**Hand-over note: hydrogen survey drone, after the customer visit**

A pipeline and coastline survey contractor wants a hydrogen-powered fixed-wing drone that takes off and lands vertically. Its crews work from lay-bys and jetties, and battery aircraft come home too soon. The contractor flies and services its own fleet and would take 20 a year.

What they need:

- Four hours in the air with a mapping camera, cruising at 25 m/s.
- Two minutes of hover at each end of the flight. If the fuel cell stops, it must still be able to land.
- A payload of 2 kg. Take-off mass is at most 25 kg, the limit of their operating permit.
- 3 g in gusts and at touchdown.
- Assembled, it must fit a storage bay 3.6 m wide, 1.8 m long and 0.7 m high. For the van it comes apart with hand tools, and no piece may be longer than 2.2 m.
- Light rain and salt air.
- Leaked hydrogen must not collect inside. One action from outside must cut the motors, and another must switch everything off.

What it must accept, because their depots stock and fill these:

- An air-cooled fuel cell unit, 2 kW at 48 V, 241 x 229 x 155 mm and 3.7 kg, fed at about 1 bar.
- A 9 L, 35 MPa cylinder, 182 mm across and 520 mm long, 4.2 kg full, with an M18 x 1.5 neck.

Camera and payload get swapped in the field. The power units should come out without cutting anything.

Price: they expect about €75,000 without the camera. Most of that goes on bought power and flight equipment, so the airframe has to be cheap. Any tooling must pay for itself within 40 aircraft.

On our side, we're a small plastics and light-metal workshop. We have no laminating room or autoclave, and two fitters will build these alongside other work.

**Design reasoning**

**What four hours and a vertical take-off ask for**

The cylinder holds about 9 L x 24 g/L = 216 g of hydrogen. At 33.3 Wh/g and 50% efficiency that is 3.6 kWh, so four hours allows 900 W on average. Hovering 25 kg on four 22-inch propellers takes about 4.5 kW, and the gas would last 48 minutes. A plain multirotor is out. The aircraft must cruise on wings and hover only briefly.

The fuel cell gives 2 kW, so hover needs 2.5 kW more. A second cell would add 3.7 kg. A 12-cell, 6 Ah battery weighs 1.8 kg and holds 266 Wh. That is six minutes of the shortfall, or 3.5 minutes of hover alone if the cell stops.

**Fixed lift rotors and a pusher**

Tilting the lift rotors would save the fifth motor. But their 188 mm pitch at about 7,200 rpm gives only 22.5 m/s, below cruise speed, and each tilt joint would have to carry full thrust. I fix four rotors for lift and add a 19 x 10 inch pusher. At 7,000 rpm its pitch speed is 30 m/s.

**Somewhere to hang the rear rotors**

A single wing would need two booms reaching back to rotors 821 mm behind the front pair. With 94 N of peak thrust 570 mm behind the spar, each boom would put 54 N m of twist into the wing. Instead I split the area into a front wing of about 0.68 m² and a rear wing of about 0.31 m², which stands on the fin and turns down onto the front wing 900 mm out. Each rear motor hangs from it on a short strut, 67 mm ahead of the strut's top, and bends it by 6.3 N m. The price is more joints and more pieces.

**Packing for balance**

The battery sits in the nose, the fuel cell behind it and the cylinder behind that, in a body 298 mm wide. The loaded centre of gravity comes out near x 703, between the rotor pairs at 351 and 1172 and behind the legs at 480. The lower fin is the third foot.

**Bending in tubes, twist in skins**

At 3 g the front wing carries about 257 N a side, centred 640 mm out. The rear wing's end adds about 45 N at its foot.

- Main joiner tube, 24.9 x 21 mm: 257 x 0.49 + 45 x 0.75 = 160 N m at the root. Over 749 mm³ that is 214 MPa.
- Inner spar, 20 x 16 mm, where the joiner ends: 106 N m over 464 mm³ is 228 MPa.

I allow 400 MPa for carbon tube. A short 10 mm tube behind the joiner sets the incidence and takes the wing's twist into the body.

The 0.75 mm skins take the twist: 50 N m at the root gives about 4 MPa of shear. Foam cores support them. With webs 22 mm apart the skin buckles near 9 MPa, and at 30 mm near 5 MPa, so the slots are narrow inboard and wide outboard. Between sleeve and spar near the root, one slot would open to about 40 mm. By the same rule a gap that wide buckles near 3 MPa, below the 4 MPa of twist, so the core is solid there, which costs about 11 g a side.

Each leg sees 271 N at a 3 g touchdown. With 169 mm of lever on a 48 x 5 mm section that is 230 MPa, which calls for 7075.

**Large skins without a laminating room**

Glass laminate would be lighter, but we can't make it. Printed skins would need several joined lengths per wing. Vacuum-formed ASA needs eight simple tools, though I haven't yet shown that 40 aircraft pay for them. It asks for draft on the tub and hatch, and for openings routed afterwards.

Sculpted pieces such as fairings, ribs, cones and control surfaces are sintered PA12. They need no tool, but hollow ones need holes to let the powder out. Frames and decks are laser-cut birch plywood that slots together, which saves fixtures and fitters' time. Arms and struts are sawn aluminium tube, and the lift motors' mounts are milled or laser-cut.

**Torque at each axis**

- *Front lift rotors.* They carry 57% of the weight, or 70 N each. That takes about 1,160 W at the shaft, which at 5,500 rpm is 2.0 N m. The motors are rated 2.0 and peak at 2.7, so about 35% is left for control. The rear pair carries 53 N each.
- *Structure.* At 94 N the front arm, 20 mm square with 1.5 mm walls, sees at most 94 x 169 = 15.9 N m, where the wing's rib closes round it. That is 25 MPa. Each motor's two 8 x 19 x 6 bearings take the thrust directly, and there is no reducer.
- *Pusher.* 750 W x 0.85 at 7,000 rpm is 0.87 N m, against 1.8 rated.
- *Control surfaces.* The elevator is the heaviest, at about 0.15 N m in cruise. Each servo gives 0.5 N m continuously and 1.0 at peak through a 1:1 pushrod.

**Air, water and hydrogen**

At 2 kW the cell sheds about as much again in heat. With a 15 K rise that needs 0.11 m³/s of air. It enters by two nose inlets, is forced through the stack by a foam gasket, and leaves mainly by louvres with 15,000 mm² free, at about 7 m/s. A belly slot helps.

A breather at the crown of the hatch lets hydrogen out. The cylinder's thermal relief has its own steel-braided hose and belly vent, held by a metal bracket, because the plastic tub would melt in a fire. The belly has drain holes. The plywood must be varnished, but the model still has it as plain birch.

**Cables that part with the wings**

Hover draws about 100 A at 44 V. The battery and arming leads are 16 mm² wire, with a 200 A slow fuse. One loop plug on the right flank switches everything off, and a second cuts only the motors. Front leads run in open ways in the wing cores. The rear motors' leads climb the fin and drop through the struts. Floating, keyed plugs mate as the wings go on, so the tubes carry the load and the contacts don't.

**Building it, and opening it again**

Frames and boxes thread onto two carbon longerons and are bonded into the tub. Tail, legs and wiring follow, then battery, fuel cell and cylinder, and then the hatch on six screws. The wings are built aside and bonded shut. The front wings slide on with one lock screw each. The rear wing comes down onto six more.

For service, the camera drops out on its door with four screws. The pusher and its controller draw aft together. The cell lifts out on its deck once the gas store is out. The wings' servos come out from below and the rudder's from the side, but the hinge wires are in for life.

**Against the brief**

- *Four hours:* to be tested. 3.6 kWh over an estimated 750 W gives 4.8 h before hover.
- *25 m/s cruise:* to be tested. Pitch speed and torque allow it.
- *Hover, and landing on the battery:* to be tested. The energy is there, but at full load the front motors sit at about their rated torque.
- *2 kg within 25 kg:* missed. The budget is 23 kg plus payload, but my tally is about 24.1 kg with camera and cables. Full payload puts it about 1 kg over, and within the permit it lifts about 1 kg besides the camera. Formed and printed plastic in place of laminate is part of that price. Before the 2 kg payload flies, that kilogram must come out of the printed pieces, tub and hatch (the wing skins need their thickness for twist), starting with the tail cone and lower fin, where it also adds pitch margin. How thin they can go has to be worked out and tested, because it costs stiffness.
- *3 g:* to be tested. The tubes and legs have margin on paper. The skin has the least inboard, where the widest core slots are about 28 mm and buckle near 5 MPa, against 4 MPa of twist.
- *Storage bay:* met, at 3.20 m wide, 1.55 m long and 0.625 m high.
- *Van:* met. The longest piece is the rear wing at 1.93 m, and eight screws part the wings.
- *Rain and salt air:* to be tested.
- *Hydrogen escape:* breather fitted, to be tested.
- *Motor cut and full switch-off:* met, with one plug each.
- *Fuel cell and cylinder:* met. Both fit and come out by screws and straps.
- *Field swap of camera and payload:* met, with four screws.
- *Price and tooling:* not costed. The price, the tools' payback and the two fitters' hours for 20 a year have to be worked out before release. Formed skins, tool-free printing, slotted plywood and stock tube serve them.

One more trade-off is pitch stability. The loaded margin is only about 7% of the mean chord by estimate, so ballast and flight tests come before any payload work. Ballast that stays in must be saved elsewhere too, to keep within 25 kg. Neither change is in the model yet: it still has the heavier printed pieces, tub and hatch, and it has no ballast.

design.py (build123d, millimetres) builds the pieces and their assembly, and ends with product, the parts list, where each made piece names the folder of its shop programs. Its other words: bodies: what moves as one, the first standing still; joins: how the copies of a body hold; joints: a tree, each at 0 in the pose drawn; loops: pins that close a linkage; cables: drawn only; order: each copy with the way it comes from, and how far; show: about six seconds of the product at work; yearly: how many are made in a year; spec: the ratings, loads, sizes and flows of such a product; drives: what moves each axis; tools: tool points with their payload; balances: it walks, flies, swims or balances. Part 1 of 5:

FILE: design.py
"""Hydrogen joined-wing VTOL drone: x aft from the nose, y toward the right wing, z up from the floor."""

import math
from functools import cache

from build123d import *


X, Y, Z = Vector(1, 0, 0), Vector(0, 1, 0), Vector(0, 0, 1)
ORIGIN = Vector(0, 0, 0)
ADD, CUT, KEEP = Mode.ADD, Mode.SUBTRACT, Mode.INTERSECT


def sin(angle):
    return math.sin(math.radians(angle))


def cos(angle):
    return math.cos(math.radians(angle))


def tan(angle):
    return math.tan(math.radians(angle))


# ---- Walls and fits
# The spars carry the wings' bending; the skins carry their twist, and are bonded to foam cores that keep them from buckling
SKIN, SHELL, HATCH_WALL = 0.75, 1.5, 1.2  # formed: wing skins, tub, hatch
FRONT_SKEW, REAR_SKEW = -3, 6  # the wing skins lie at these angles on their forming tools
FAIRING_WALL, CONE_WALL, NOSE_WALL, FLAP_WALL = 2.6, 1.6, 1.4, 1.0  # printed: wing roots; tail cone, keel, joiners and cowls; nose and fin; flaps and tips
BOND, RIB_PLAY = 0.2, 0.15  # glue lines: in sockets, and round frames and ribs
TRIM, HATCH_GAP = 0.09, 0.7  # formed pieces end this short of their bonded seams, the hatch this short of the cones
PLY, THIN_PLY = 6, 4
CLEAR = {2: 2.4, 2.2: 2.6, 3: 3.4, 4: 4.5, 5: 5.5}  # clearance holes
INSERT_LENGTH = {3: 4, 4: 8, 5: 9}  # heat-set inserts, in holes of d + 1
PILOT = 1.7  # for 2.2 tapping screws
POWER_D, LOOM_D, LEAD_D = 6, 7, 3  # sleeves: a controller's 2 x 3.3 mm2 and signal, the autopilot's loom, a servo's lead
HEAVY_D, CELL_WIRE_D, PHASE_D = 8.5, 6, 2.5  # single wires: 16 mm2 for battery and arming loop, 6 mm2 for the fuel cell, 2 mm2 for a motor's phase

# ---- Fuselage: x, half width, belly, back, fullness above and below, height of the widest line
SEAM_Z = 375
FUSELAGE = [(20, 38, 304, 380, 2, 2, 342), (50, 56, 297, 404, 2.1, 2.7, 347), (100, 80, 286, 439, 2.3, 3.5, 353),
            (160, 103, 277, 472, 2.4, 4.2, 361), (230, 124, 269, 499, 2.5, 4.8, 369), (318, 141, 262, 523, 2.5, 5, SEAM_Z),
            (450, 148, 257, 540, 2.5, 5, SEAM_Z), (560, 149, 256, 543, 2.5, 5, SEAM_Z), (700, 147, 257, 539, 2.5, 5, SEAM_Z),
            (850, 138, 265, 527, 2.5, 5, SEAM_Z), (1000, 122, 277, 509, 2.5, 4.8, SEAM_Z), (1160, 97, 291, 479, 2.4, 4.2, SEAM_Z),
            (1280, 69, 306, 448, 2.3, 3.3, SEAM_Z), (1385, 41, 333, 415, 2, 2, 374)]
BELLY_DRAFT, BACK_DRAFT = 2, 1.5
CAP_X, CAP_R, CAP_Z, CAP_SPIGOT = 20, 38, 342, 44
NOSE_X, TAIL_X, END_X = 318, 1160, 1385  # seams between cones and tub
PITOT_Z, PITOT_D, PITOT_TIP, PITOT_LENGTH = 371, 4, -48, 90
STATIC_AT, STATIC_D, PITOT_PORTS = 20, 0.8, (2.5, -2.5)  # static holes behind the tip, and the two hoses' y
INLET_X, INLET_Z, INLET_SIZE, INLET_R, INLET_Y = 266, 374, (76, 92), 22, 92
INLET_FLANGE_X, INLET_FLANGE, VANE_PITCH = 250, (90, 112), 20
NOSE_FLANGE = 16
NOSE_SCREWS = [(y * s, z) for y, z in ((123, 392), (45, 503)) for s in (1, -1)]
NOSE_PEGS, PEG_D, NOSE_PEG_LENGTH = [(75, 272), (85, 490)], 6, 12  # each on both sides
TAIL_DOWELS, DOWEL, DOWEL_DEPTH = [(14, 335), (54, 452)], (5, 12), 6.5  # each on both sides
HELIX_X, HELIX_Z, HELIX_D = 296, 521, 27
GPS_X, GPS_Z, GPS_D, GPS_HOLE = 1065, 506, 48, 10
PORT_X, PORT_D = 790, 64
EXHAUST_X, EXHAUST_SIZE = 968, (72, 44)
# The fuel cell's air leaves by louvres in the hatch, and a breather drains hydrogen from its highest point
OUTLET_X, OUTLET_SIZE, OUTLET_R, OUTLET_DEPTH, LOUVRE_PITCH, LOUVRE_ANGLE = 855, (240, 96), 14, 8, 12, 55
BREATHER_X, BREATHER_HOLE = 560, 12.5
DOOR_X, DOOR_SIZE, DOOR_R, DOOR_GAP, DOOR_PITCH = 809, (118, 132), 8, 0.4, 88  # the camera comes out on its door
NOSE_DRAIN_X, DRAINS_X, DRAIN_D = 306, (443, 560, 612, 878, 1052), 3  # at the low end of each bay
AERIAL_AT, VENT_AT = (836, 304), (722, 310)  # x, and the angle round the section
MAIN_AT, ARMING_AT = (621, -17), (673, -17)  # the plugs that switch the aircraft on, and its motors
RELIEF_AT = (722, 230)  # flush outlet of the cylinder's thermal relief
AERIAL_HOLE, VENT_HOLE, LOOP_D, LOOP_DEPTH = 6.5, 10.5, 30, 26
HATCH_SCREWS_X, HATCH_SCREW_Z, HATCH_SCREW_TILT = (385, 700, 1020), 385, 2.3

# ---- Inside the fuselage
FRAMES_X = {"front": 746, "middle": 866, "rear": 1040}
SILL_Z, SILL_WIDTH, SILL_EAR = 362, 10, 7
LONGERON_Y, LONGERON_Z, LONGERON_D, LONGERON_SLOPE = 45, 272, 10, 2
BOX_X, REAR_BOX_X, BOX_TOP, BOX_WALL = (450, 510), (574, 600), 312, 3
HARNESS_AT, HARNESS_D, TAIL_HARNESS_AT = (80, 314), 24, (58, 326)
TOP_HARNESS_Z, BATTERY_SOCKET_AT, BATTERY_SOCKET_SIZE, BATTERY_SOCKET_DEPTH = 491, (83, 298), (40, 20), 22
GROMMETS = {"loom": (-12, LOOM_D, 22), "receiver": (10, LEAD_D, 12), "antenna": (27, LEAD_D, 12)}  # y, bore, and a hole that passes the plug
GASKET_T = 12  # polyurethane foam of 2 kPa, squeezed by a third, less what the rubber buffers give
RACK_Y, TRAY_X, TRAY_Z, SHELF_X, SHELF_Z = 54, 76, 300, 155, 404
BATTERY_SIZE, BATTERY_X, BATTERY_STRAPS_X = (165, 92, 52), 175, (135, 215)  # so far forward for the balance
STOP_SIZE, STOP_TAB_Y, TAB = (80, 20), 20, 20
CELL_X, CELL_SIZE, CELL_R, STACK_LENGTH, FAN_HEIGHT = 332, (241, 229, 155), 20, 168, 114
INTAKE_SIZE, MANAGER_SCREWS, MANAGER_WALL = (186, 124), [(y, 128) for y in (100, -100)], 4
BUFFER = 10
CELL_Z = BOX_TOP + THIN_PLY + BUFFER
CELL_FEET = [(x, y) for x in (360, 545) for y in (85, -85)]
DECK_SCREWS, DECK_TAB_Y = [(x, y * s) for x, y in ((499, 122), (594, 80)) for s in (1, -1)], 34
TANK_X, TANK_Z, TANK_D, TANK_LENGTH, TANK_DOME, TANK_NECK, TANK_WALL = 630, 394, 182, 520, 65, 30, 8
TANK_STRAPS_X, STRAP, PAD = (734, 1060), (20, 1.2), 2
YOKE_X, YOKE_Y, YOKE_BOLT, YOKE_ANGLE, YOKE_PAD = (632, 668), 143, (648, 131), 30, 30
RELIEF_BRACKET, RELIEF_T, RELIEF_BEND, RELIEF_INSET, RELIEF_BOLTS = (36, 30, 30), 2, 3, 8, [(8, -21), (-8, -21)]
REGULATOR_D, VALVE_X, VALVE_Y, GAS_Y, MANAGER_Z = 44, 608, 28, 58, 462
AUTOPILOT_AT, AUTOPILOT_SIZE, RADIO_AT, RADIO_SIZE = (259, 0), (94, 44, 31), (268, 41), (60, 26, 14)
RECEIVER_AT, RECEIVER_SIZE, AIRSPEED_AT, AIRSPEED_SIZE = (280, -41), (40, 22, 10), (178, 0), (24, 18, 10)
HEADING_AT, HEADING_SIZE, HEADING_PORT_X = (225, -41), (40, 26, 12), 10
DETECTOR_AT, DETECTOR_SIZE, CAMERA_SIZE = (545, 44), (30, 22, 16), (54, 54, 30)
BOARD_X, BOARD_Z, BOARD_SIZE, BOARD_T = 646, 296, (84, 180), 3.2
BOARD_HOLES = [(x, y) for x in (-37, 37) for y in (-84, 0, 84)]
# Plugs on the board: x and y from its middle
PLUGS = {"battery": (-24, 66), "front right": (-8, 66), "rear right": (5, 66), "arming": (26, 66),
         "fuel cell": (-26, -64), "front left": (-8, -66), "rear left": (8, -66), "pusher": (24, -66), "loom": (-35, -22),
         "left aileron": (-24, -84), "left elevator": (4, -84), "tail light": (22, -84), "pilot": (-11, 84),
         "right aileron": (-24, 84), "right elevator": (4, 84), "rudder": (22, 84), "camera": (37, 22), "manager": (-35, 24)}
WIRE_PITCH, HEAVY_HOLE, CELL_HOLE = 14, 6.2, 4.4  # the wires of battery, arming loop and fuel cell are soldered in
RAIL_Y, RAIL_Z, RAIL_SIZE, CAMERA_Z, CAMERA_PITCH, CAMERA_EAR_Y = 56, 274, (10, 6), 285, 36, 33
CAMERA_TOP, LENS_D, LENS_DROP = 13, 53.5, 24  # from the camera's ears
LENS_SEAL, LENS_SEAL_DROP = (68, LENS_D, 6), 23.5  # at its free size; squeezed by 28% in the port's collar, it keeps the stack's wet air off the lens
TAIL_TRAY_SIZE, TAIL_TRAY_T, TAIL_TRAY_BEND, PLATE_CORNER, TAIL_TRAY_RISE, TAIL_ESC_X = (84, 36, 22), 3, 4, 5, 4, -48

LEG_X, LEG_Z, LEG_T, LEG_WIDTH, LEG_TIP = 480, 254, 5, 48, 30
LEG_ROOT, LEG_KNEE, LEG_SEAT, LEG_R, LEG_ANGLE, LEG_LENGTH, SHOE_WALL, SHOE_DEPTH = 15, 80, 85, 25, 58, 267, 2.5, 12
LEG_BOLTS = [(12, 30), (-12, 30), (0, 70)]

# ---- Front wing, in its own frame: the chord plane is z = 0
THICK, CAMBER = 0.13, 0.03  # NACA 3413
WING = Pos(0, 0, 285) * Rot(1, 0, 0)
WING_LE, WING_TE, LE_SWEEP, TE_SWEEP = 286, 611, 19.5, 12.5
ROOT_Y, TIP_Y, SPIGOT = 160, 1320, 12  # the seam at the tip
TIP_RAKE = [(1365, 772), (1410, 794), (1450, 817), (1490, 844), (1525, 873), (1555, 903), (1580, 933), (1600, 960)]  # y, leading edge
FAIRING_LE, FAIRING_TE, FAIRING_Y = 323, 688, 108
JOINERS = {"main": (475, 297, 24.9, 21, 800), "rear": (585, 293, 10, 8, 350)}  # x, z, outside, bore, length; the rear one only sets the incidence
SLEEVE_Y, SLEEVE = 162, (27, 25, 240)  # leads the wing all the way onto the main joiner: outside, bore, length
TONGUE_X, TONGUE_Z, TONGUE_SIZE, LOCK_Y = 385, 290, (22, 17, 12), 151
SPAR_X, SPAR_Z, SPAR_SWEEP = 472, 5.2, 14
SPARS = {"inner": (165, 20, 16, 765), "outer": (780, 15.8, 13.8, 575)}  # y of the inner end, outside, bore, length
ROOT_RIB, POD_RIB, FOOT_RIB, RIB_BEYOND = 16, 28, 24, 15  # widths, and how far a hard rib reaches beyond the spar
JOINER_RIB_Y, JOINER_FLOAT = (376, 402), 1  # the rear tube's seat is a slot, so that the two tubes can't bind
ROOT_POWER, ROOT_LEAD, ROOT_PLUG_Y, LEAD_BEHIND = (425, 302, 14), (533, 296, 10), 159.5, 19  # plugs at the wing's root: x, z, hole
PLUG_FLANGE, PLUG_FLAT, PLUG_FLOAT = 1.5, 1, 0.5
FOOT_Y, FOOT_SCREWS_X, FOOT_SEAT, BOSS_D = 900, (730, 758), 19, 10
HINGE_AT, OVERHANG, HINGE_WIRE, LUG, LUG_R, END_PLAY = 0.75, 4.5, 2, 5, 4, 0.6
BUSH = (3.5, 2.04, 3)  # outside, bore, length
CHANNEL, CHANNEL_WEB, CHANNEL_FLANGE, AILERON_LUG, ELEVATOR_LUG = (-24.5, -9), 3, 2, 9.5, 6.5  # the spar ahead of a hinge
AILERON_Y, AILERON_HORN, ELEVATOR_Y, ELEVATOR_HORN, FLAP_SPAN = 935, 90, 24, 215, 376

# ---- Foam cores, routed to a lattice of webs along the span
CORE_WEB, CORE_NOSE, CORE_TAIL, CORE_R, CORE_WAY = 3, 6, 0.95, 5.5, 10  # web, solid nose, share of the chord, corners, a cable's way
WAY_MITRE = 12  # across the corner where the motor cable bends into the pod
NARROW_SLOT, WIDE_SLOT, LEAST_SLOT = 22, 30, 12.5  # the skin bridges a narrow slot up to 9 MPa, and a wide one up to 5
ROOT_TIES, MIDDLE_TIE, INNER_TIES, OUTER_TIES = (230, 300), 660, (773,), (1045, 1175)  # y of the ties across the webs
STRAIGHT_TIES, SWEPT_TIES, CORE_STEP_Y, STRAIGHT_CORE_X = (-66, 66), (660, 786), 925, 1279.5

# ---- Lift units
POD_Y, FRONT_MOTOR_X = 530, 351
POD = [(282, 3, -20, -14, 2, 2, -17), (292, 17, -23, -6, 2, 2.2, -16), (315, 32, -26, 7, 2.2, 3, -14), (351, 41, -27, 20, 2.4, 3.6, -11),
       (400, 39, -24, 31, 2.6, 3.6, -4), (460, 33, -20, 37, 2.6, 3.2, 3), (520, 26, -14, 35, 2.4, 2.6, 8), (580, 6, 4, 23, 2, 2, 13)]
ARM, ARM_WALL, ARM_X, ARM_Z, ARM_LENGTH = 20, 1.5, 378, 6, 200
ARM_BOLTS_X, FRONT_ESC_X, ARM_PLUG, COWL_SCREWS_X, COWL_END = (386, 444), 427, 86, (330, 548), 524
MOUNT_D, MOUNT_T, MOUNT_WEB, MOUNT_END, MOUNT_BORE = 54, 12, 4, 454, 16
POD_NOTCH = (POD_Y - 21, POD_Y + 13)
LIFT_D, LIFT_H, PUSH_D, PUSH_H, MOTOR_PCD, HUB_PCD = 68, 32, 62, 36, 35, 20
LIFT_PROP, PUSH_PROP = (559, 188, 8), (483, 254, 14)  # diameter, pitch, hub height: 22 x 7.4 and 19 x 10 inch
BLADE = [(0.04, 0.075), (0.14, 0.105), (0.27, 0.165), (0.42, 0.175), (0.6, 0.15), (0.78, 0.11), (0.92, 0.07), (1, 0.03)]  # station and chord, in radii
HUB_D, CLAMP_T, HUB_PILOT = 30, 2.5, (6, 3)
ESC_SIZE, ESC_EARS, ESC_BASE = (48, 28, 11), 58, 3
REAR_MOTOR_X, REAR_MOTOR_Z, STRUT_Y, REAR_ESC_X = 1172, 429, 515, -47
CASE_SIZE, CASE_R, PLATE_T, CASE_SCREWS = (170, 48, 20), 12, 4, [(x, y) for x in (42, -42) for y in (19, -19)]
STRUT_SIZE, STRUT_WALL, STRUT_RAKE, STRUT_FOOT_X, STRUT_TOP_Z, STRUT_PLUG, STRUT_BOLT = (40, 15), 1.5, 24, 1184, 576, 32, (-8, 17)
STRUT_FLARE = [(588, 1.5), (597, 4.5)]  # the dark root of the strut: z, and how far it stands proud
STRUT_WASHER = (20, 4.3, 1.25)  # bright, under the upper bolt's head and nut

# ---- Rear wing, in its own frame
REAR_Z = 606
REAR = Pos(0, 0, REAR_Z)
REAR_LE, REAR_TE, KINK_Y, KNEE_Y, REAR_LE_SWEEP, REAR_TE_SWEEP = 1193, 1379, 421, 925, 22.5, 29
REAR_SPAR = (1225, 4.5, 14, 11, 1066)  # x, z, outside, bore, length
OUTER_SPAR = ((1184, 497, 3.3), 21, 10, 8, 460)  # inner end, sweep, outside, bore, length
CENTRE_RIB, STRUT_RIB, STRUT_RIB_X = 40, 36, 1282
REAR_POWER_X, REAR_LEAD_X, REAR_CABLE_Z = 1271, 1290, 5.5
# Joiner from knee to foot: y, z, turn of the section, leading edge, chord, thickness
JOINER = [(934, 604, 20, 978, 117, 0.13), (942, 599, 45, 970, 117, 0.13), (947, 590, 70, 959, 117, 0.13), (950, 575, 86, 943, 117, 0.12),
          (954, 550, 90, 918, 117, 0.12), (957, 515, 90, 884, 117, 0.12), (957, 475, 90, 845, 117, 0.12), (951, 435, 90, 806, 117, 0.12),
          (938, 395, 90, 767, 117, 0.12), (919, 360, 90, 733, 117, 0.13), (905, 336, 90, 708, 118, 0.16), (899, 318, 90, 688, 120, 0.21),
          (897, 298, 90, 666, 123, 0.24)]
JOINER_HOLLOW, JOINER_LEAN = (338, 592), Rot(0, 10, 0)  # its own frame leans, so that it lies corner to corner in the printer

# ---- Fins and pusher: z, leading edge, trailing edge
UPPER_FIN, UPPER_THICK = [(436, 1146, 1279), (606, 1246, 1346)], 0.19
LOWER_FIN, LOWER_THICK = [(316, 1063, 1271), (5, 1278, 1363)], 0.125
FIN_SCREWS_X, FIN_SEAT_Z, FIN_SPAR = (1254, 1314), 604, ((1222, 0, 428), 24, 8, 6, 165)  # spar: foot, rake, outside, bore, length
FIN_WAY = ((1204, 470), (1276, 586))  # cable way up the fin
FIN_PLUG_X, FIN_PLUG_Z, FIN_PLUG_SIZE, FIN_PLUG_ROOF = 1281, 598, (27, 14), 11  # where the rear wing plugs into the fin
POST_X, POST_Z, POST_D, POST_LENGTH, POST_CHAMFER = 1184, 232, 10, 115, 0.8  # the lower fin slides up a post
KEEL_BOLT_Z, KEEL_SEAT_Y, KEEL_WAY_X = 244, 8.5, 1204  # and is held by one bolt from the right
KEEL_FLOOR_Z, KEEL_DRAIN_X = 19, 1312  # the tail cone drains into the fin's hollow, and the hollow by a hole on the right
RUDDER_Z, RUDDER_SPAN, RUDDER_HINGE, RUDDER_HORN = 222, 200, 0.72, 66
LIGHT_AT, LIGHT_SIZE = (1285, 0, 252), (22, 12, 14)
THRUST_Z, RING_D, RING_T, RING_WEB, RING_RECESS, RING_PCD = 374, 74, 12, 4, 56, 68
DRIVER_FLANGE, DRIVER_BOSS, DRIVER_PCD, STUD_D, STUD_LENGTH = (38, 4), (22, 22), 30, 8, 30
SPINNER_D, SPINNER_LENGTH, SPINNER_TIP, SPINNER_R, TOMMY_D, TOMMY_Z = 20, 32, 6, 90, 3, 26
SPINNER_THREAD, SPINNER_BORE, TAP_CORE = 18.5, 21, 6.8

# ---- Servo bay, in a frame on the hinge at the horn: x aft, y along the hinge, z into the wing
SERVO_X, SERVO_Z, SERVO_SIZE, HORN, HORN_T, BALL_WIDTH, LINK_LENGTH = -42, -2, (30, 10, 33), 16, 2.5, 6, 16
COVER_X, COVER_Y, COVER_Z, COVER_T = (-52, -15), (-54, 15), -7, 1.6
COVER_SCREWS = [(x, y) for x in (-47, -20) for y in (-50, 11)]
SERVO_SCREWS, SERVO_FACE, SERVO_LUG = [(-43, -40), (-25, -1)], -4, 2


# ================================================================ Shapes that several pieces share


def box(x0, x1, y0, y1, z0, z1):
    return Solid.make_box(abs(x1 - x0), abs(y1 - y0), abs(z1 - z0), Plane((min(x0, x1), min(y0, y1), min(z0, z1))))


def rod(at, along, d, length):
    return Solid.make_cylinder(d / 2, length, Plane(at, z_dir=along))


def frame(at, z_dir=Z, x_dir=None):
    return Plane(at, x_dir=x_dir, z_dir=z_dir).location


def point(place, x, y, z):
    return (place * Pos(x, y, z)).position


def flip(v):
    return Vector(v.X, -v.Y, v.Z)


def other(place):
    """The same place on the left side."""
    plane = Plane(place)
    return frame(flip(plane.origin), flip(plane.z_dir), flip(plane.x_dir))


def both(*places):
    return [*places, *map(other, places)]


def on_both_sides(spots):
    return [(y * s, z) for y, z in spots for s in (1, -1)]


def circle(pcd, start=45):
    return [(pcd / 2 * cos(a), pcd / 2 * sin(a)) for a in range(start, start + 360, 90)]


def insert_hole(at, into, d):
    return rod(at, into, d + 1, INSERT_LENGTH[d] + 3)


def blend(rows, x):
    """The row at x, on curves through the given rows that never overshoot them."""
    rates = [[(v - u) / (b[0] - a[0]) for u, v in zip(a, b)] for a, b in zip(rows, rows[1:])]
    slopes = [rates[0], *([2 * p * q / (p + q) if p * q > 0 else 0 for p, q in zip(a, b)] for a, b in zip(rates, rates[1:])), rates[-1]]
    k = min(max(sum(row[0] <= x for row in rows) - 1, 0), len(rows) - 2)
    h = rows[k + 1][0] - rows[k][0]
    t = (x - rows[k][0]) / h
    return [(1 + 2 * t) * (1 - t) ** 2 * a + t * (1 - t) ** 2 * h * p + t * t * (3 - 2 * t) * b + t * t * (t - 1) * h * q
            for a, b, p, q in zip(rows[k], rows[k + 1], slopes[k], slopes[k + 1])][1:]


def on_body(rows, x, angle):
    """A point of a streamlined body; the angle runs round the section from +y over the back."""
    half, low, high, n_up, n_down, mid = blend(rows, x)
    c, s = cos(angle), sin(angle)
    depth, n = (high - mid, n_up) if s > 0 else (mid - low, n_down)
    r = (abs(c) ** n + abs(s) ** n) ** (-1 / n)
    lean = tan(BACK_DRAFT if s > 0 else BELLY_DRAFT) * depth * r * abs(s) * (n > 2)
    return Vector(x, (half - lean) * r * c, mid + depth * r * s)


def normal(rows, x, angle):
    along = on_body(rows, x + 1, angle) - on_body(rows, x - 1, angle)
    return (on_body(rows, x, angle + 0.5) - on_body(rows, x, angle - 0.5)).cross(along).normalized()


def half_section(rows, x, side, inset=0.0):
    """The curve over the back (side 1) or under the belly (-1) at x, inset square to the surface."""
    points = []
    for k in range(17):
        n = normal(rows, x, side * k * 180 / 16)
        across = Vector(0, n.Y, n.Z * (0 < k < 16))
        points.append(on_body(rows, x, side * k * 180 / 16) - across * (inset / across.dot(across)))
    return Edge.make_spline(points, parameters=list(range(17)))


def section(rows, x, inset=0.0):
    return Wire([half_section(rows, x, side, inset) for side in (1, -1)])


def stations(x0, x1, step):
    count = max(round((x1 - x0) / step), 3)
    return [x0 + (x1 - x0) * k / count for k in range(count + 1)]


@cache
def hull(x0, x1, inset=0.0):
    return Solid.make_loft([section(FUSELAGE, x, inset) for x in stations(x0, x1, 22)])


def band(outer, inner):
    """The outline of a skin between two curves."""
    return Wire([outer, Edge.make_line(outer @ 1, inner @ 1), inner, Edge.make_line(inner @ 0, outer @ 0)])


def half_shell(side):
    short, wall = (HATCH_GAP, HATCH_WALL) if side > 0 else (TRIM, SHELL)
    with BuildPart() as part:
        add(Solid.make_loft([band(half_section(FUSELAGE, x, side), half_section(FUSELAGE, x, side, wall)) for x in stations(NOSE_X + short, TAIL_X - short, 42)]))
        split(bisect_by=Plane((0, 0, SEAM_Z + side * TRIM), z_dir=Z * side))
    return part.part


def bulkhead(x0, x1):
    """A blank that fits inside tub and hatch between x0 and x1."""
    tightest = min((x0, x1), key=lambda x: blend(FUSELAGE, x)[0])
    return Solid.extrude(Face(section(FUSELAGE, tightest, SHELL + RIB_PLAY)).moved(Pos(x0 - tightest, 0, 0)), X * (x1 - x0))


def on_hull(x, angle):
    """A frame on the fuselage's skin, z outward."""
    return frame(on_body(FUSELAGE, x, angle), normal(FUSELAGE, x, angle))


def ordinates(u, thick=THICK, camber=CAMBER):
    """Camber line and half thickness of a NACA four-digit section at u of its chord."""
    half = 5 * thick * (0.2969 * math.sqrt(u) - 0.126 * u - 0.3516 * u**2 + 0.2843 * u**3 - 0.1036 * u**4)
    return camber * (1 - ((u - 0.4) / (0.4 if u < 0.4 else 0.6)) ** 2), half


def foil_curve(nose, chord, side, out, up=Z, thick=THICK, camber=CAMBER, upto=1.0, aft=X):
    """The upper (side 1) or lower (-1) curve of an aerofoil, offset outward."""

    def bare(t):
        line, half = ordinates(t * t, thick, camber)
        return Vector(t * t * chord, (line + side * math.copysign(1, t) * half) * chord)

    def spot(t):
        way = (bare(t + 1e-4) - bare(t - 1e-4)).normalized()
        p = bare(t) + Vector(-way.Y, way.X) * (side * out)
        return Vector(nose) + aft * p.X + up * p.Y

    steps = [math.sqrt(upto) * k / 12 for k in range(13)]
    ends = [(spot(t + 1e-3) - spot(t - 1e-3)) / 2e-3 for t in (steps[0], steps[-1])]
    return Edge.make_spline([spot(t) for t in steps], ends, parameters=steps, scale=False)


def foil(nose, chord, out=SKIN, **form):
    """A closed aerofoil. With out <= 0 it stops short of the trailing edge."""
    form.setdefault("upto", 1.0 if out > 0 else 0.9)
    upper, lower = (foil_curve(nose, chord, side, out, **form) for side in (1, -1))
    return Wire([upper, Edge.make_line(upper @ 1, lower @ 1), lower])


def front_wing(y):
    """Nose and chord of the front wing at y."""
    nose = WING_LE + y * tan(LE_SWEEP)
    return Vector(nose, y, 0), WING_TE + y * tan(TE_SWEEP) - nose


def rear_wing(y):
    outboard = max(abs(y) - KINK_Y, 0)
    nose = REAR_LE - outboard * tan(REAR_LE_SWEEP)
    return Vector(nose, y, 0), REAR_TE - outboard * tan(REAR_TE_SWEEP) - nose


def fin(rows, z):
    (z0, le0, te0), (z1, le1, te1) = rows
    f = (z - z0) / (z1 - z0)
    return Vector(le0 + (le1 - le0) * f, 0, z), te0 - le0 + (te1 - le1 - te0 + le0) * f


def panel(wing, y0, y1, out=-BOND, **form):
    """A length of wing: as given, the core that is glued between the skins."""
    return Solid.make_loft([foil(*wing(y), out, **form) for y in (y0, y1)], ruled=True)


def fin_body(rows, thick, z0, z1, out=SKIN, **form):
    return Solid.make_loft([foil(*fin(rows, z), out, up=Y, thick=thick, camber=0, **form) for z in (z0, z1)], ruled=True)


class Hinge:
    """A control surface's hinge line. place: x to the trailing edge, y along the hinge. bay: the frame of its servo."""

    def __init__(self, cut, ends, span, horn, tilt, share=HINGE_AT, up=Z, **form):
        line, half = ordinates(share, **form)
        (nose0, chord0), (nose1, chord1) = map(cut, ends)
        start, end = (nose + X * (share * chord) + up * (line * chord) for nose, chord in ((nose0, chord0), (nose1, chord1)))
        along = (end - start).normalized()
        tail0, tail1 = nose0 + X * chord0, nose1 + X * chord1
        aft = (tail0 - start - along * (tail0 - start).dot(along)).normalized()
        (x0, y0), (x1, y1) = (((tail - start).dot(aft), (tail - start).dot(along)) for tail in (tail0, tail1))
        self.place, self.span, self.horn, self.tilt = frame(start, aft.cross(along), aft), span, horn, tilt
        self.bay = self.place * Pos(0, horn, 0) * Rot(0, -tilt, 0)
        self.chord = lambda y: x0 + (x1 - x0) * (y - y0) / (y1 - y0)
        self.radius = lambda y: half * (chord0 + (chord1 - chord0) * y / (end - start).length) + SKIN - 0.4

    def plan(self, place, x0, x1, y0, y1):
        """The corners of a rectangle of the hinge's or the bay's frame, seen from above."""
        z = COVER_Z if place is self.bay else 0
        return [(p.X, p.Y) for p in (point(place, x, y, z) for x, y in ((x0, y0), (x1, y0), (x1, y1), (x0, y1)))]

    def cut_outs(self, side):
        """What a skin leaves open for the surface and, underneath, for horn and servo cover."""
        shapes = [self.plan(self.place, -OVERHANG, 80, LUG, self.span - LUG)]
        if side < 0:
            shapes += [self.plan(self.bay, -9, 0, -2, HORN_T + 2), self.plan(self.bay, COVER_X[0] - 0.7, COVER_X[1] + 0.7, COVER_Y[0] - 0.7, COVER_Y[1] + 0.7)]
        return shapes


AILERON = Hinge(front_wing, (AILERON_Y, TIP_Y), FLAP_SPAN, AILERON_HORN, 8)
ELEVATOR = Hinge(rear_wing, (ELEVATOR_Y, KINK_Y), FLAP_SPAN, ELEVATOR_HORN, 8)
RUDDER = Hinge(lambda z: fin(LOWER_FIN, z), (RUDDER_Z, 0), RUDDER_SPAN, RUDDER_HORN, 4, RUDDER_HINGE, thick=LOWER_THICK, camber=0)

SPAR_WAY = Vector(sin(SPAR_SWEEP), cos(SPAR_SWEEP), 0)
OUTER_SPAR_WAY = Vector(-sin(OUTER_SPAR[1]), cos(OUTER_SPAR[1]), 0)
FIN_SPAR_WAY = Vector(sin(FIN_SPAR[1]), 0, cos(FIN_SPAR[1]))
LONGERON_WAY = Vector(cos(LONGERON_SLOPE), 0, sin(LONGERON_SLOPE))
STRUT_WAY = Vector(sin(STRUT_RAKE), 0, cos(STRUT_RAKE))
CASE_TOP_Z = REAR_MOTOR_Z + PLATE_T + CASE_SIZE[2]
STRUT_LENGTH = (STRUT_TOP_Z - CASE_TOP_Z) / cos(STRUT_RAKE)
STRUT = Pos(STRUT_FOOT_X, STRUT_Y, CASE_TOP_Z) * Rot(0, STRUT_RAKE, 0)


def strut_section(z, proud=0):
    """Middle, length and width of a level cut through the strut."""
    return STRUT_FOOT_X + (z - CASE_TOP_Z) * tan(STRUT_RAKE), STRUT_SIZE[0] / cos(STRUT_RAKE) + 2 * proud, STRUT_SIZE[1] + 2 * proud


def on_spar(y):
    return Vector(SPAR_X + y * tan(SPAR_SWEEP), y, SPAR_Z)


def on_outer_spar(y):
    start = Vector(OUTER_SPAR[0])
    return start + OUTER_SPAR_WAY * ((y - start.Y) / OUTER_SPAR_WAY.Y)


def on_longeron(x, side=1):
    return Vector(x, side * LONGERON_Y, LONGERON_Z + (x - NOSE_X) * tan(LONGERON_SLOPE))


def in_wing(x, y, z):
    return point(WING.inverse(), x, y, z)


# The motor cable's way from the root's plug to the pod, ahead of the sleeve
POWER_WAY = [(ROOT_POWER[0], 186, in_wing(0, ROOT_Y, ROOT_POWER[1]).Z), (430, 236, 3.5), (448, 402, 3.5), (503, 474, 3.5), (503, POD_Y - 16.5, 1)]


def wing_lead(y):
    """The aileron lead's way, behind the spar."""
    return on_spar(y) + Vector(LEAD_BEHIND, 0, 1)


def rectangle(x0, x1, y0, y1):
    return [(x0, y0), (x1, y0), (x1, y1), (x0, y1)]


def front_skin_openings(side):
    """Outlines and round holes (x, y, d) that are routed in a front wing skin."""
    notch = rectangle(400, 510 if side > 0 else 488, *POD_NOTCH)
    holes = [(x, FOOT_Y, BOSS_D + 2) for x in FOOT_SCREWS_X] + [(COWL_SCREWS_X[1], POD_Y, 8)] * (side > 0)
    return [notch, *AILERON.cut_outs(side)], holes


def rear_skin_openings(side):
    shapes = ELEVATOR.cut_outs(side)
    if side < 0:
        x, length, width = strut_section(*STRUT_FLARE[-1])
        shapes.append(rectangle(x - length / 2 - 0.5, x + length / 2 + 3.5, STRUT_Y - width / 2 - 1, STRUT_Y + width / 2 + 1))
    shapes += [[(x, -y) for x, y in reversed(shape)] for shape in shapes]
    if side < 0:
        shapes.append(rectangle(FIN_PLUG_X - 16.5, FIN_PLUG_X + 16.5, -8.5, 8.5))
    return shapes, [(x, 0, BOSS_D + 2) for x in FIN_SCREWS_X]


def wing_skin(wing, spans, side, openings):
    shapes, holes = openings
    with BuildPart() as part:
        add(Solid.make_loft([band(foil_curve(*wing(y), side, SKIN), foil_curve(*wing(y), side, 0)) for y in spans], ruled=True))
        split(bisect_by=Plane(Z * side * TRIM, z_dir=Z * side))
        with BuildSketch(Plane.XY.offset(-30)):
            for shape in shapes:
                add(Face(Wire.make_polygon(shape)))
            for x, y, d in holes:
                with Locations((x, y)):
                    Circle(d / 2)
        extrude(amount=80, dir=Z, mode=CUT)
    return part.part


def mirrored(piece):
    with BuildPart() as part:
        add(piece)
        mirror(about=Plane.XZ, mode=Mode.REPLACE)
    return part.part


# ================================================================ Fuselage


def hatch_screw(x):
    """A frame on the hatch just above the seam: y up, z outward."""
    angle = math.degrees(math.asin((HATCH_SCREW_Z - SEAM_Z) / (blend(FUSELAGE, x)[2] - SEAM_Z)))
    n = normal(FUSELAGE, x, angle)
    return [frame((x, s * on_body(FUSELAGE, x, angle).Y, HATCH_SCREW_Z), (n.X, s * n.Y, 0), (-s * n.Y, n.X, 0)) * Rot(-HATCH_SCREW_TILT, 0, 0) for s in (1, -1)]


HATCH_SCREW_AT = [place for x in HATCH_SCREWS_X for place in hatch_screw(x)]
LEG_WINDOW = (LEG_WIDTH + 4, 2 * LEG_SEAT + 12)
KEEL_PEG_X = 1120
RELIEF_WAY = Vector(0, *tuple(normal(FUSELAGE, *RELIEF_AT))[1:]).normalized()  # parallel to the cradle that holds it
RELIEF_VENT = frame(on_body(FUSELAGE, *RELIEF_AT) + RELIEF_WAY * BOND, RELIEF_WAY, X)
RELIEF_CORNER = RELIEF_VENT * Pos(FRAMES_X["front"] - RELIEF_AT[0], 0, -RELIEF_INSET)
LOOPS = [on_hull(*MAIN_AT), on_hull(*ARMING_AT)]
# Holes in the tub: a frame on the skin, and the diameter
TUB_HOLES = [(on_hull(*AERIAL_AT), AERIAL_HOLE), (on_hull(*VENT_AT), VENT_HOLE), (RELIEF_VENT, VENT_HOLE), *((place, LOOP_D + 0.5) for place in LOOPS),
             (frame(on_body(FUSELAGE, KEEL_PEG_X, 270), -Z), 6.5), *((on_hull(x, 270), DRAIN_D) for x in DRAINS_X)]
ROOT_HOLES = [(*JOINERS["main"][:2], 26), (*JOINERS["rear"][:2], 11), ROOT_POWER, ROOT_LEAD]


@cache
def make_tub():
    with BuildPart() as part:
        add(half_shell(-1))
        with BuildSketch(Plane.XY.offset(240)):
            with Locations((LEG_X, 0)):
                RectangleRounded(*LEG_WINDOW, 4)
            with Locations((DOOR_X, 0)):
                RectangleRounded(*DOOR_SIZE, DOOR_R)
            with Locations((EXHAUST_X, 0)):
                SlotOverall(*EXHAUST_SIZE)
        extrude(amount=50, mode=CUT)
        add([place * rod(-Z * 5, Z, d, 10) for place, d in TUB_HOLES], mode=CUT)
        add([rod((x, -ROOT_Y, z), Y, d, 2 * ROOT_Y) for x, z, d in ROOT_HOLES], mode=CUT)
    return part.part


def window(x, size, r, grow, z0, z1):
    """An upright prism on a rounded rectangle that lies on the centre line."""
    with BuildPart() as part:
        with BuildSketch(Plane((x, 0, z0))):
            RectangleRounded(size[0] + 2 * grow, size[1] + 2 * grow, r + grow)
        extrude(amount=z1 - z0)
    return part.part


def outlet_opening(grow):
    return window(OUTLET_X, OUTLET_SIZE, OUTLET_R, grow, 470, 560)


@cache
def make_hatch():
    with BuildPart() as part:
        add(half_shell(1))
        add(outlet_opening(0), mode=CUT)
        add([place * rod(-Z * 5, Z, CLEAR[3], 10) for place in HATCH_SCREW_AT], mode=CUT)
        add([rod((GPS_X, 0, GPS_Z), -Z, GPS_HOLE, 20), on_hull(BREATHER_X, 90) * rod(-Z * 5, Z, BREATHER_HOLE, 10)], mode=CUT)
    return part.part


@cache
def make_outlet():
    """Flush louvres that turn the stack's air up and aft; 15,000 mm2 are free. Its flange is bonded under the hatch."""
    (length, width), rim = OUTLET_SIZE, 2
    x0, x1 = OUTLET_X - length / 2 - 12, OUTLET_X + length / 2 + 12
    with BuildPart() as flange:
        add(outlet_opening(6))
        add(hull(x0, x1, HATCH_WALL + BOND), mode=KEEP)
        add([hull(x0, x1, HATCH_WALL + BOND + NOSE_WALL), outlet_opening(-1)], mode=CUT)
    with BuildPart() as part:
        add([Pos(on_body(FUSELAGE, x, 90)) * Rot(0, -LOUVRE_ANGLE, 0) * box(-24, 4, -width, width, -FLAP_WALL / 2, FLAP_WALL / 2)
             for x in stations(OUTLET_X - length / 2 + 4, OUTLET_X + length / 2, LOUVRE_PITCH)[1:-1]])
        add(box(x0, x1, -FLAP_WALL / 2, FLAP_WALL / 2, 480, 550))
        add(outlet_opening(-1), mode=KEEP)
        add(outlet_opening(-BOND) - outlet_opening(-BOND - rim))
        add(hull(x0, x1), mode=KEEP)
        add(hull(x0, x1, OUTLET_DEPTH), mode=CUT)
        add(flange.part)
    return part.part


DOOR_SCREWS = [(DOOR_X + a * DOOR_PITCH / 2, b * RAIL_Y) for b in (1, -1) for a in (1, -1)]
DOOR_SEAT_Z = RAIL_Z - 4
CAMERA_SCREWS = [(a * CAMERA_PITCH / 2, b * CAMERA_EAR_Y) for b in (1, -1) for a in (1, -1)]


@cache
def make_door():
    """A flush panel with the camera's port; the camera stands on its four posts, and its ribs bear on the payload rails."""
    x0, x1, low = DOOR_X - DOOR_SIZE[0] / 2 - 10, DOOR_X + DOOR_SIZE[0] / 2 + 10, 250
    with BuildPart() as part:
        add(window(DOOR_X, DOOR_SIZE, DOOR_R, -DOOR_GAP, low, RAIL_Z))
        add(hull(x0, x1, SHELL), mode=CUT)
        add([rod((x, y, low), Z, 12, RAIL_Z - low) for x, y in DOOR_SCREWS])
        add(rod((PORT_X, 0, low), Z, PORT_D + 6, CAMERA_Z - LENS_SEAL_DROP + LENS_SEAL[2] - low))
        add([box(DOOR_X - DOOR_PITCH / 2, DOOR_X + DOOR_PITCH / 2, y - 1, y + 1, low, RAIL_Z) for y in (RAIL_Y, -RAIL_Y)])
        for x, y in CAMERA_SCREWS:
            add([rod((PORT_X + x, y, low), Z, 7.4, CAMERA_Z - low), box(PORT_X + x - 1, PORT_X + x + 1, y, math.copysign(RAIL_Y, y), low, RAIL_Z)])
        add(hull(x0, x1), mode=KEEP)
        add([rod((PORT_X, 0, low), Z, PORT_D, RAIL_Z - low), *(insert_hole((PORT_X + x, y, CAMERA_Z), -Z, 3) for x, y in CAMERA_SCREWS)], mode=CUT)
        add([rod((x, y, z), -Z, d, 30) for x, y in DOOR_SCREWS for z, d in ((RAIL_Z, CLEAR[4]), (DOOR_SEAT_Z, 8.2))], mode=CUT)
    return part.part


@cache
def make_hatch_lug():
    """Stands on the sill, behind the seam; z points out through the hatch."""
    top, seam, face, tub, back = 7, SEAM_Z - HATCH_SCREW_Z, -HATCH_WALL - BOND, -SHELL - BOND, -SHELL - SILL_WIDTH
    foot = lambda z: ((SILL_Z + PLY - HATCH_SCREW_Z - z * sin(HATCH_SCREW_TILT)) / cos(HATCH_SCREW_TILT), z)
    with BuildPart() as part:
        with BuildSketch(Plane.YZ):  # relieved for the tub's draft; the chamfer leads the hatch in
            Polygon(foot(back), (top, back), (top, face - 1.5), (top - 1.5, face), (seam + 1, face), (seam, tub), foot(tub - 0.7), align=None)
        extrude(amount=12, both=True)
        add(insert_hole(Z * face, -Z, 3), mode=CUT)
    return part.part


def inlet_opening(grow, y0, y1):
    with BuildPart() as part:
        with BuildSketch(Plane((INLET_X, y0, INLET_Z), x_dir=X, z_dir=Y)):
            RectangleRounded(INLET_SIZE[0] + 2 * grow, INLET_SIZE[1] + 2 * grow, INLET_R + grow)
        extrude(amount=y1 - y0)
    return part.part


def nose_peg(y, z):
    pin = rod((NOSE_X - 1, y, z), X, PEG_D, NOSE_PEG_LENGTH + 1)
    return pin.chamfer(0.8, None, pin.edges().sort_by(Axis.X)[-1:])


@cache
def make_nose_cone():
    flange_x = NOSE_X - PLY
    with BuildPart() as room:
        add(hull(CAP_X + PLY, flange_x, NOSE_WALL))
        add(Solid.extrude(Face(section(FUSELAGE, flange_x - 1, NOSE_FLANGE)), X * 10))
        add([rod((NOSE_X + 5, y, z), -X, 12, 19) for y, z in NOSE_SCREWS], mode=CUT)
        add(rod((HELIX_X, 0, HELIX_Z - 12), Z, HELIX_D, 20), mode=CUT)
    with BuildPart() as part:
        add(hull(CAP_X, NOSE_X))
        add(room.part, mode=CUT)
        add(rod((HELIX_X, 0, HELIX_Z - 8), Z, HELIX_D + 2, 8))
        add([nose_peg(y, z) for y, z in on_both_sides(NOSE_PEGS)])
        add([inlet_opening(CONE_WALL + BOND, s * 80, s * 160) for s in (1, -1)], mode=CUT)
        add([insert_hole((NOSE_X, y, z), -X, 4) for y, z in NOSE_SCREWS], mode=CUT)
        add([rod((CAP_X, 0, CAP_Z), X, CAP_SPIGOT + 2 * BOND, 8), rod((CAP_X, 0, PITOT_Z), X, PITOT_D + 1, 30),
             rod((HELIX_X, 0, HELIX_Z), -Z, 8.4, 14), on_hull(NOSE_DRAIN_X, 270) * rod(-Z * 3, Z, DRAIN_D, 6)], mode=CUT)
    return part.part


@cache
def make_nose_cap():
    with BuildPart() as part:
        with BuildSketch():
            Ellipse(CAP_X, CAP_R)
            Rectangle(PLY, CAP_SPIGOT, align=(Align.MIN, Align.CENTER))
            Rectangle(2 * CAP_X, CAP_R, align=(Align.CENTER, Align.MAX), mode=CUT)
            with Locations((0, CAP_SPIGOT / 2)):
                Rectangle(CAP_X, CAP_R, align=Align.MIN, mode=CUT)
            with Locations((PLY, 0)):
                Rectangle(CAP_X, CAP_R, align=Align.MIN, mode=CUT)
            with Locations((-CAP_X / 2, 0)):
                Rectangle(CAP_X, CAP_SPIGOT / 2 - 2, align=Align.MIN, mode=CUT)
        revolve(axis=Axis.X)
        add(rod((-CAP_X, 0, PITOT_Z - CAP_Z), X, PITOT_D + BOND, 2 * CAP_X), mode=CUT)
    return part.part


@cache
def make_inlet():
    """Flange, duct and three vanes of an air inlet."""
    x0, x1 = INLET_FLANGE_X - INLET_FLANGE[0] / 2 - 8, NOSE_X - 6
    with BuildPart() as flange:
        with BuildSketch(Plane((INLET_FLANGE_X, 80, INLET_Z), x_dir=X, z_dir=Y)):
            RectangleRounded(*INLET_FLANGE, 4)
            with Locations((INLET_X - INLET_FLANGE_X, 0)):
                RectangleRounded(INLET_SIZE[0] + 10, INLET_SIZE[1] + 10, INLET_R + 5)
        extrude(amount=80)
        add(hull(x0, x1, -BOND), mode=CUT)
    with BuildPart() as part:
        add(flange.part)
        add(inlet_opening(CONE_WALL, INLET_Y, 160))
        add(hull(x0, x1, -CONE_WALL), mode=KEEP)
        add(inlet_opening(0, INLET_Y - 1, 161), mode=CUT)
        with BuildPart() as vanes:
            with BuildSketch(Plane.XY.offset(INLET_Z)):
                with Locations(*[(INLET_X + k * VANE_PITCH, INLET_Y + 13 + 2 * k) for k in (-1, 0, 1)]):
                    SlotOverall(18, 4, rotation=90)
            extrude(amount=INLET_SIZE[1], both=True)
            add(inlet_opening(CONE_WALL / 2, INLET_Y, 160), mode=KEEP)
    return part.part


@cache
def make_gps_base():
    with BuildPart() as part:
        add(rod((GPS_X, 0, GPS_Z), -Z, GPS_D, 20))
        add(hull(GPS_X - 44, GPS_X + 44, -BOND / 2), mode=CUT)
        add(rod((GPS_X, 0, GPS_Z), -Z, 14, 20), mode=CUT)
    return part.part


@cache
def make_exhaust():
    """Lines the belly slot, and turns the stack's air out and aft."""
    floor = on_body(FUSELAGE, EXHAUST_X, 270)
    with BuildPart() as part:
        for grow, height, mode in ((-BOND, 16, ADD), (-BOND - 2, 17, CUT)):
            with BuildSketch(Plane.XY.offset(floor.Z - 5)):
                with Locations((EXHAUST_X, 0)):
                    SlotOverall(EXHAUST_SIZE[0] + 2 * grow, EXHAUST_SIZE[1] + 2 * grow)
            extrude(amount=height, mode=mode)
        for x in (-14, 0, 14):
            add(Pos(floor + Vector(x, 0, 5)) * Rot(0, 50, 0) * box(-7, 7, -EXHAUST_SIZE[1] / 2 + 1.4, EXHAUST_SIZE[1] / 2 - 1.4, -0.8, 0.8))
        add(hull(EXHAUST_X - 50, EXHAUST_X + 50, -1), mode=KEEP)
    return part.part


def longeron_holes(x0, x1):
    return [rod((x0 - 1, p.Y, p.Z), X, LONGERON_D + 2 * RIB_PLAY, x1 - x0 + 2) for p in (on_longeron((x0 + x1) / 2, s) for s in (1, -1))]


def through_frame(x, holes):
    return [rod((x - 1, y * s, z), X, d, PLY + 2) for y, z, d in holes for s in ((1, -1) if y else (1,))]


RACK_TABS_Z = (318, 390)


@cache
def make_nose_frame():
    middle = CELL_Z + CELL_SIZE[2] / 2
    with BuildPart() as part:
        add(bulkhead(NOSE_X, NOSE_X + PLY))
        with BuildSketch(Plane.YZ.offset(NOSE_X)) as windows:
            with Locations((0, middle)):
                Rectangle(*INTAKE_SIZE)
            with Locations(*[(s * (RACK_Y + THIN_PLY / 2), middle) for s in (1, -1)]):
                Rectangle(14, INTAKE_SIZE[1], mode=CUT)
            fillet(windows.vertices(), 8)
            for y, _, hole in GROMMETS.values():
                with Locations((y, TOP_HARNESS_Z)):
                    Circle(hole / 2)
            with Locations(BATTERY_SOCKET_AT):
                SlotOverall(*(size + BOND for size in BATTERY_SOCKET_SIZE))
            with Locations(*on_both_sides((RACK_Y + THIN_PLY / 2, z) for z in RACK_TABS_Z)):
                Rectangle(THIN_PLY + 2 * RIB_PLAY, TAB + BOND)
            with Locations(*on_both_sides([(DECK_TAB_Y, BOX_TOP + THIN_PLY / 2 + RIB_PLAY)])):
                Rectangle(TAB + 1, THIN_PLY + 2 * RIB_PLAY)
        extrude(amount=PLY, mode=CUT)
        holes = [(y, z, CLEAR[4]) for y, z in NOSE_SCREWS if y > 0] + [(y, z, PEG_D + 0.4) for y, z in NOSE_PEGS]
        add(through_frame(NOSE_X, holes) + longeron_holes(NOSE_X, NOSE_X + PLY), mode=CUT)
    return part.part


def sill_edge(x):
    return on_body(FUSELAGE, x, -6).Y - SHELL - BOND


CRADLE_WINDOWS = {"front": [(119, 338, 28)], "middle": [(111, 338, 26)], "rear": []}  # y, z, diameter


@cache
def make_cradle(which):
    """Its two teeth stand in the sills' notches, which set its station."""
    x = FRAMES_X[which]
    tooth = sill_edge(x + PLY / 2) - SILL_WIDTH
    with BuildPart() as part:
        add(bulkhead(x, x + PLY))
        split(bisect_by=Plane.XY.offset(SILL_Z), keep=Keep.BOTTOM)
        add([box(x, x + PLY, s * (tooth - SILL_EAR), s * (tooth - BOND), SILL_Z, SILL_Z + PLY) for s in (1, -1)])
        add(through_frame(x, [(0, TANK_Z, TANK_D + 2 * PAD), (*HARNESS_AT, HARNESS_D), *CRADLE_WINDOWS[which]]) + longeron_holes(x, x + PLY), mode=CUT)
        if which != "rear":
            with BuildSketch(Plane.YZ.offset(x)):
                with Locations(*[(s * RAIL_Y, RAIL_Z + RAIL_SIZE[1] / 2) for s in (1, -1)]):
                    Rectangle(RAIL_SIZE[0] + BOND, RAIL_SIZE[1] + BOND)
                with Locations((0, CAMERA_Z + 1)):
                    SlotOverall(36, 16)
            extrude(amount=PLY, mode=CUT)
        if which == "front":
            add([RELIEF_CORNER * rod((0, y, z), X, CLEAR[4], PLY) for y, z in RELIEF_BOLTS], mode=CUT)
    return part.part


@cache
def make_tail_frame():
    x = TAIL_X - PLY
    with BuildPart() as part:
        add(bulkhead(x, TAIL_X))
        add(through_frame(x, [(*TAIL_HARNESS_AT, HARNESS_D), (52, 390, 62), (0, 442, 48)]) + longeron_holes(x, TAIL_X), mode=CUT)
        add(through_frame(x, [(y, z, DOWEL[0] + BOND) for y, z in TAIL_DOWELS]), mode=CUT)
    return part.part


TAIL_TRAY_EARS = [TAIL_ESC_X + s * ESC_EARS / 2 for s in (1, -1)]
TAIL_TRAY_BOLTS = [(y, z - TAIL_TRAY_RISE) for y, z in circle(MOTOR_PCD)[2:]]


def angle_plate(size, t, bend):
    """Sheet with one bend, its outer corner on the y axis: a floor toward -x and a flange toward -z."""
    length, width, drop = size
    with BuildPart() as part:
        with BuildSketch(Plane.XZ) as side:
            Polygon((0, 0), (-length, 0), (-length, -t), (-t, -t), (-t, -drop), (0, -drop), align=None)
            for corner, radius in (((0, 0), bend + t), ((-t, -t), bend)):
                fillet(side.vertices().sort_by_distance(corner)[0], radius)
        extrude(amount=width / 2, both=True)
        fillet(part.edges().filter_by(Axis.X).group_by(Axis.Z)[0] + part.edges().filter_by(Axis.Z).group_by(Axis.X)[0], PLATE_CORNER)
    return part.part

@cache
def make_tail_tray():
    """Holds the pusher's controller on the motor ring, so that both draw out aft together."""
    t = TAIL_TRAY_T
    with BuildPart() as part:
        add(angle_plate(TAIL_TRAY_SIZE, t, TAIL_TRAY_BEND))
        add([rod((x, 0, 0), -Z, CLEAR[3], t) for x in TAIL_TRAY_EARS] + [rod((0, y, z), -X, CLEAR[4], t) for y, z in TAIL_TRAY_BOLTS], mode=CUT)
    return part.part


RELIEF_HOLE_X = RELIEF_AT[0] - FRAMES_X["front"]


@cache
def make_relief_bracket():
    """Takes the relief's jet into the front cradle, so that its vent keeps its aim when the tub has melted."""
    with BuildPart() as part:
        add(angle_plate(RELIEF_BRACKET, RELIEF_T, RELIEF_BEND))
        add([rod(X * RELIEF_HOLE_X, -Z, VENT_HOLE, RELIEF_T), *(rod((0, y, z), -X, CLEAR[4], RELIEF_T) for y, z in RELIEF_BOLTS)], mode=CUT)
    return part.part


@cache
def make_sill():
    edge = [(x, sill_edge(x)) for x in stations(NOSE_X + PLY, TAIL_X - PLY, 50)]
    notches = [(x + PLY / 2, sill_edge(x + PLY / 2) - SILL_WIDTH) for x in FRAMES_X.values()]
    with BuildPart() as part:
        with BuildSketch():
            with BuildLine():
                outer = Spline(*edge)
                inner = Spline(*[(x, y - SILL_WIDTH) for x, y in edge])
                Line(outer @ 0, inner @ 0)
                Line(outer @ 1, inner @ 1)
            make_face()
            with Locations(*notches):
                RectangleRounded(20, 2 * SILL_EAR, 3)
                Rectangle(PLY + BOND, 2 * SILL_EAR, align=(Align.CENTER, Align.MAX), mode=CUT)
            with Locations(YOKE_BOLT):
                RectangleRounded(32, 22, 8)
                Circle(CLEAR[4] / 2, mode=CUT)
        extrude(amount=PLY / 2, both=True)
    return part.part


YOKE_Z = SILL_Z + PLY


def yoke_seat():
    """Where the yoke's upper edge meets the cylinder's front dome, on the right; x points out of the dome."""
    share = math.sqrt(1 - (2 * (TANK_Z - YOKE_Z - PLY) / TANK_D) ** 2)
    depth, radius = TANK_DOME * share, TANK_D / 2 * share
    at = (TANK_X + TANK_NECK + TANK_DOME - depth * cos(YOKE_ANGLE), radius * sin(YOKE_ANGLE), YOKE_Z)
    return frame(at, Z, (-cos(YOKE_ANGLE) / depth, sin(YOKE_ANGLE) / radius, 0))


@cache
def make_yoke():
    """The cylinder's forward stop: a padded V across the sills, which bears on the dome and leaves neck and regulator free."""
    flank = [point(yoke_seat(), PAD, y, 0) for y in (28, -YOKE_PAD / 2 - 3)]
    half = [*((p.X, p.Y) for p in flank), (YOKE_X[1], YOKE_Y - 45), (YOKE_X[1], YOKE_Y), (YOKE_X[0], YOKE_Y)]
    with BuildPart() as part:
        with BuildSketch(Plane.XY.offset(YOKE_Z)) as plan:
            Polygon(*half, *((x, -y) for x, y in reversed(half)), align=None)
            fillet(plan.vertices(), 4)
            with Locations(*[(YOKE_BOLT[0], s * YOKE_BOLT[1]) for s in (1, -1)]):
                Circle(CLEAR[4] / 2, mode=CUT)
        extrude(amount=PLY)
    return part.part


def carry_through(ends, joiner, webs):
    """Two walls, webs, and sleeves for a joiner tube and the longerons."""
    (x0, x1), (x, z, d) = ends, JOINERS[joiner][:3]
    with BuildPart() as part:
        add([bulkhead(x0, x0 + BOX_WALL), bulkhead(x1 - BOX_WALL, x1)])
        split(bisect_by=Plane.XY.offset(BOX_TOP), keep=Keep.BOTTOM)
        add(rod((x, -127, z), Y, d + 4.4, 254))
        add([box(x0, x1, y * s - 1.5, y * s + 1.5, 276 + 6 * (y > 100), BOX_TOP) for y in webs for s in (1, -1)])
        add([rod(on_longeron(x0 + 1, s), LONGERON_WAY, LONGERON_D + 4, x1 - x0 - 2) for s in (1, -1)])
        add([rod((px, py, BOX_TOP), -Z, 11, 13) for px, py in DECK_SCREWS if x0 < px < x1])
    return part.part


def carry_through_bores(ends, joiner):
    (x0, x1), (x, z, d) = ends, JOINERS[joiner][:3]
    return [rod((x, -ROOT_Y, z), Y, d + BOND, 2 * ROOT_Y), *(rod(on_longeron(x0 - 5, s), LONGERON_WAY, LONGERON_D + 2 * BOND, 80) for s in (1, -1)),
            *(insert_hole((px, py, BOX_TOP), -Z, 3) for px, py in DECK_SCREWS if x0 < px < x1)]


@cache
def make_front_box():
    """Carries the main joiner; its foot passes through the tub and seats the legs."""
    with BuildPart() as part:
        add(carry_through(BOX_X, "main", (20, LEG_SEAT, 122)))
        add(box(BOX_X[0] + 1, BOX_X[1] - 1, -LEG_SEAT - 3, LEG_SEAT + 3, LEG_Z + 9, LEG_Z + 14))
        add([box(*BOX_X, y * s - 1.5, y * s + 1.5, LEG_Z + 12, 280) for y in (20, LEG_SEAT) for s in (1, -1)])
        with BuildSketch(Plane((LEG_X, 0, LEG_Z))):
            RectangleRounded(LEG_WINDOW[0] - 2, LEG_WINDOW[1] - 2, 4)
        extrude(amount=10)
        with BuildSketch(Plane((LEG_X, 0, LEG_Z + 3))):  # pockets between the inserts
            RectangleRounded(44, 34, 3)
            with Locations((0, 50), (0, -50)):
                RectangleRounded(44, 24, 3)
        extrude(amount=11, mode=CUT)
        add(carry_through_bores(BOX_X, "main"), mode=CUT)
        add([insert_hole((LEG_X + x, y * s, LEG_Z), Z, 5) for x, y in LEG_BOLTS for s in (1, -1)], mode=CUT)
    return part.part
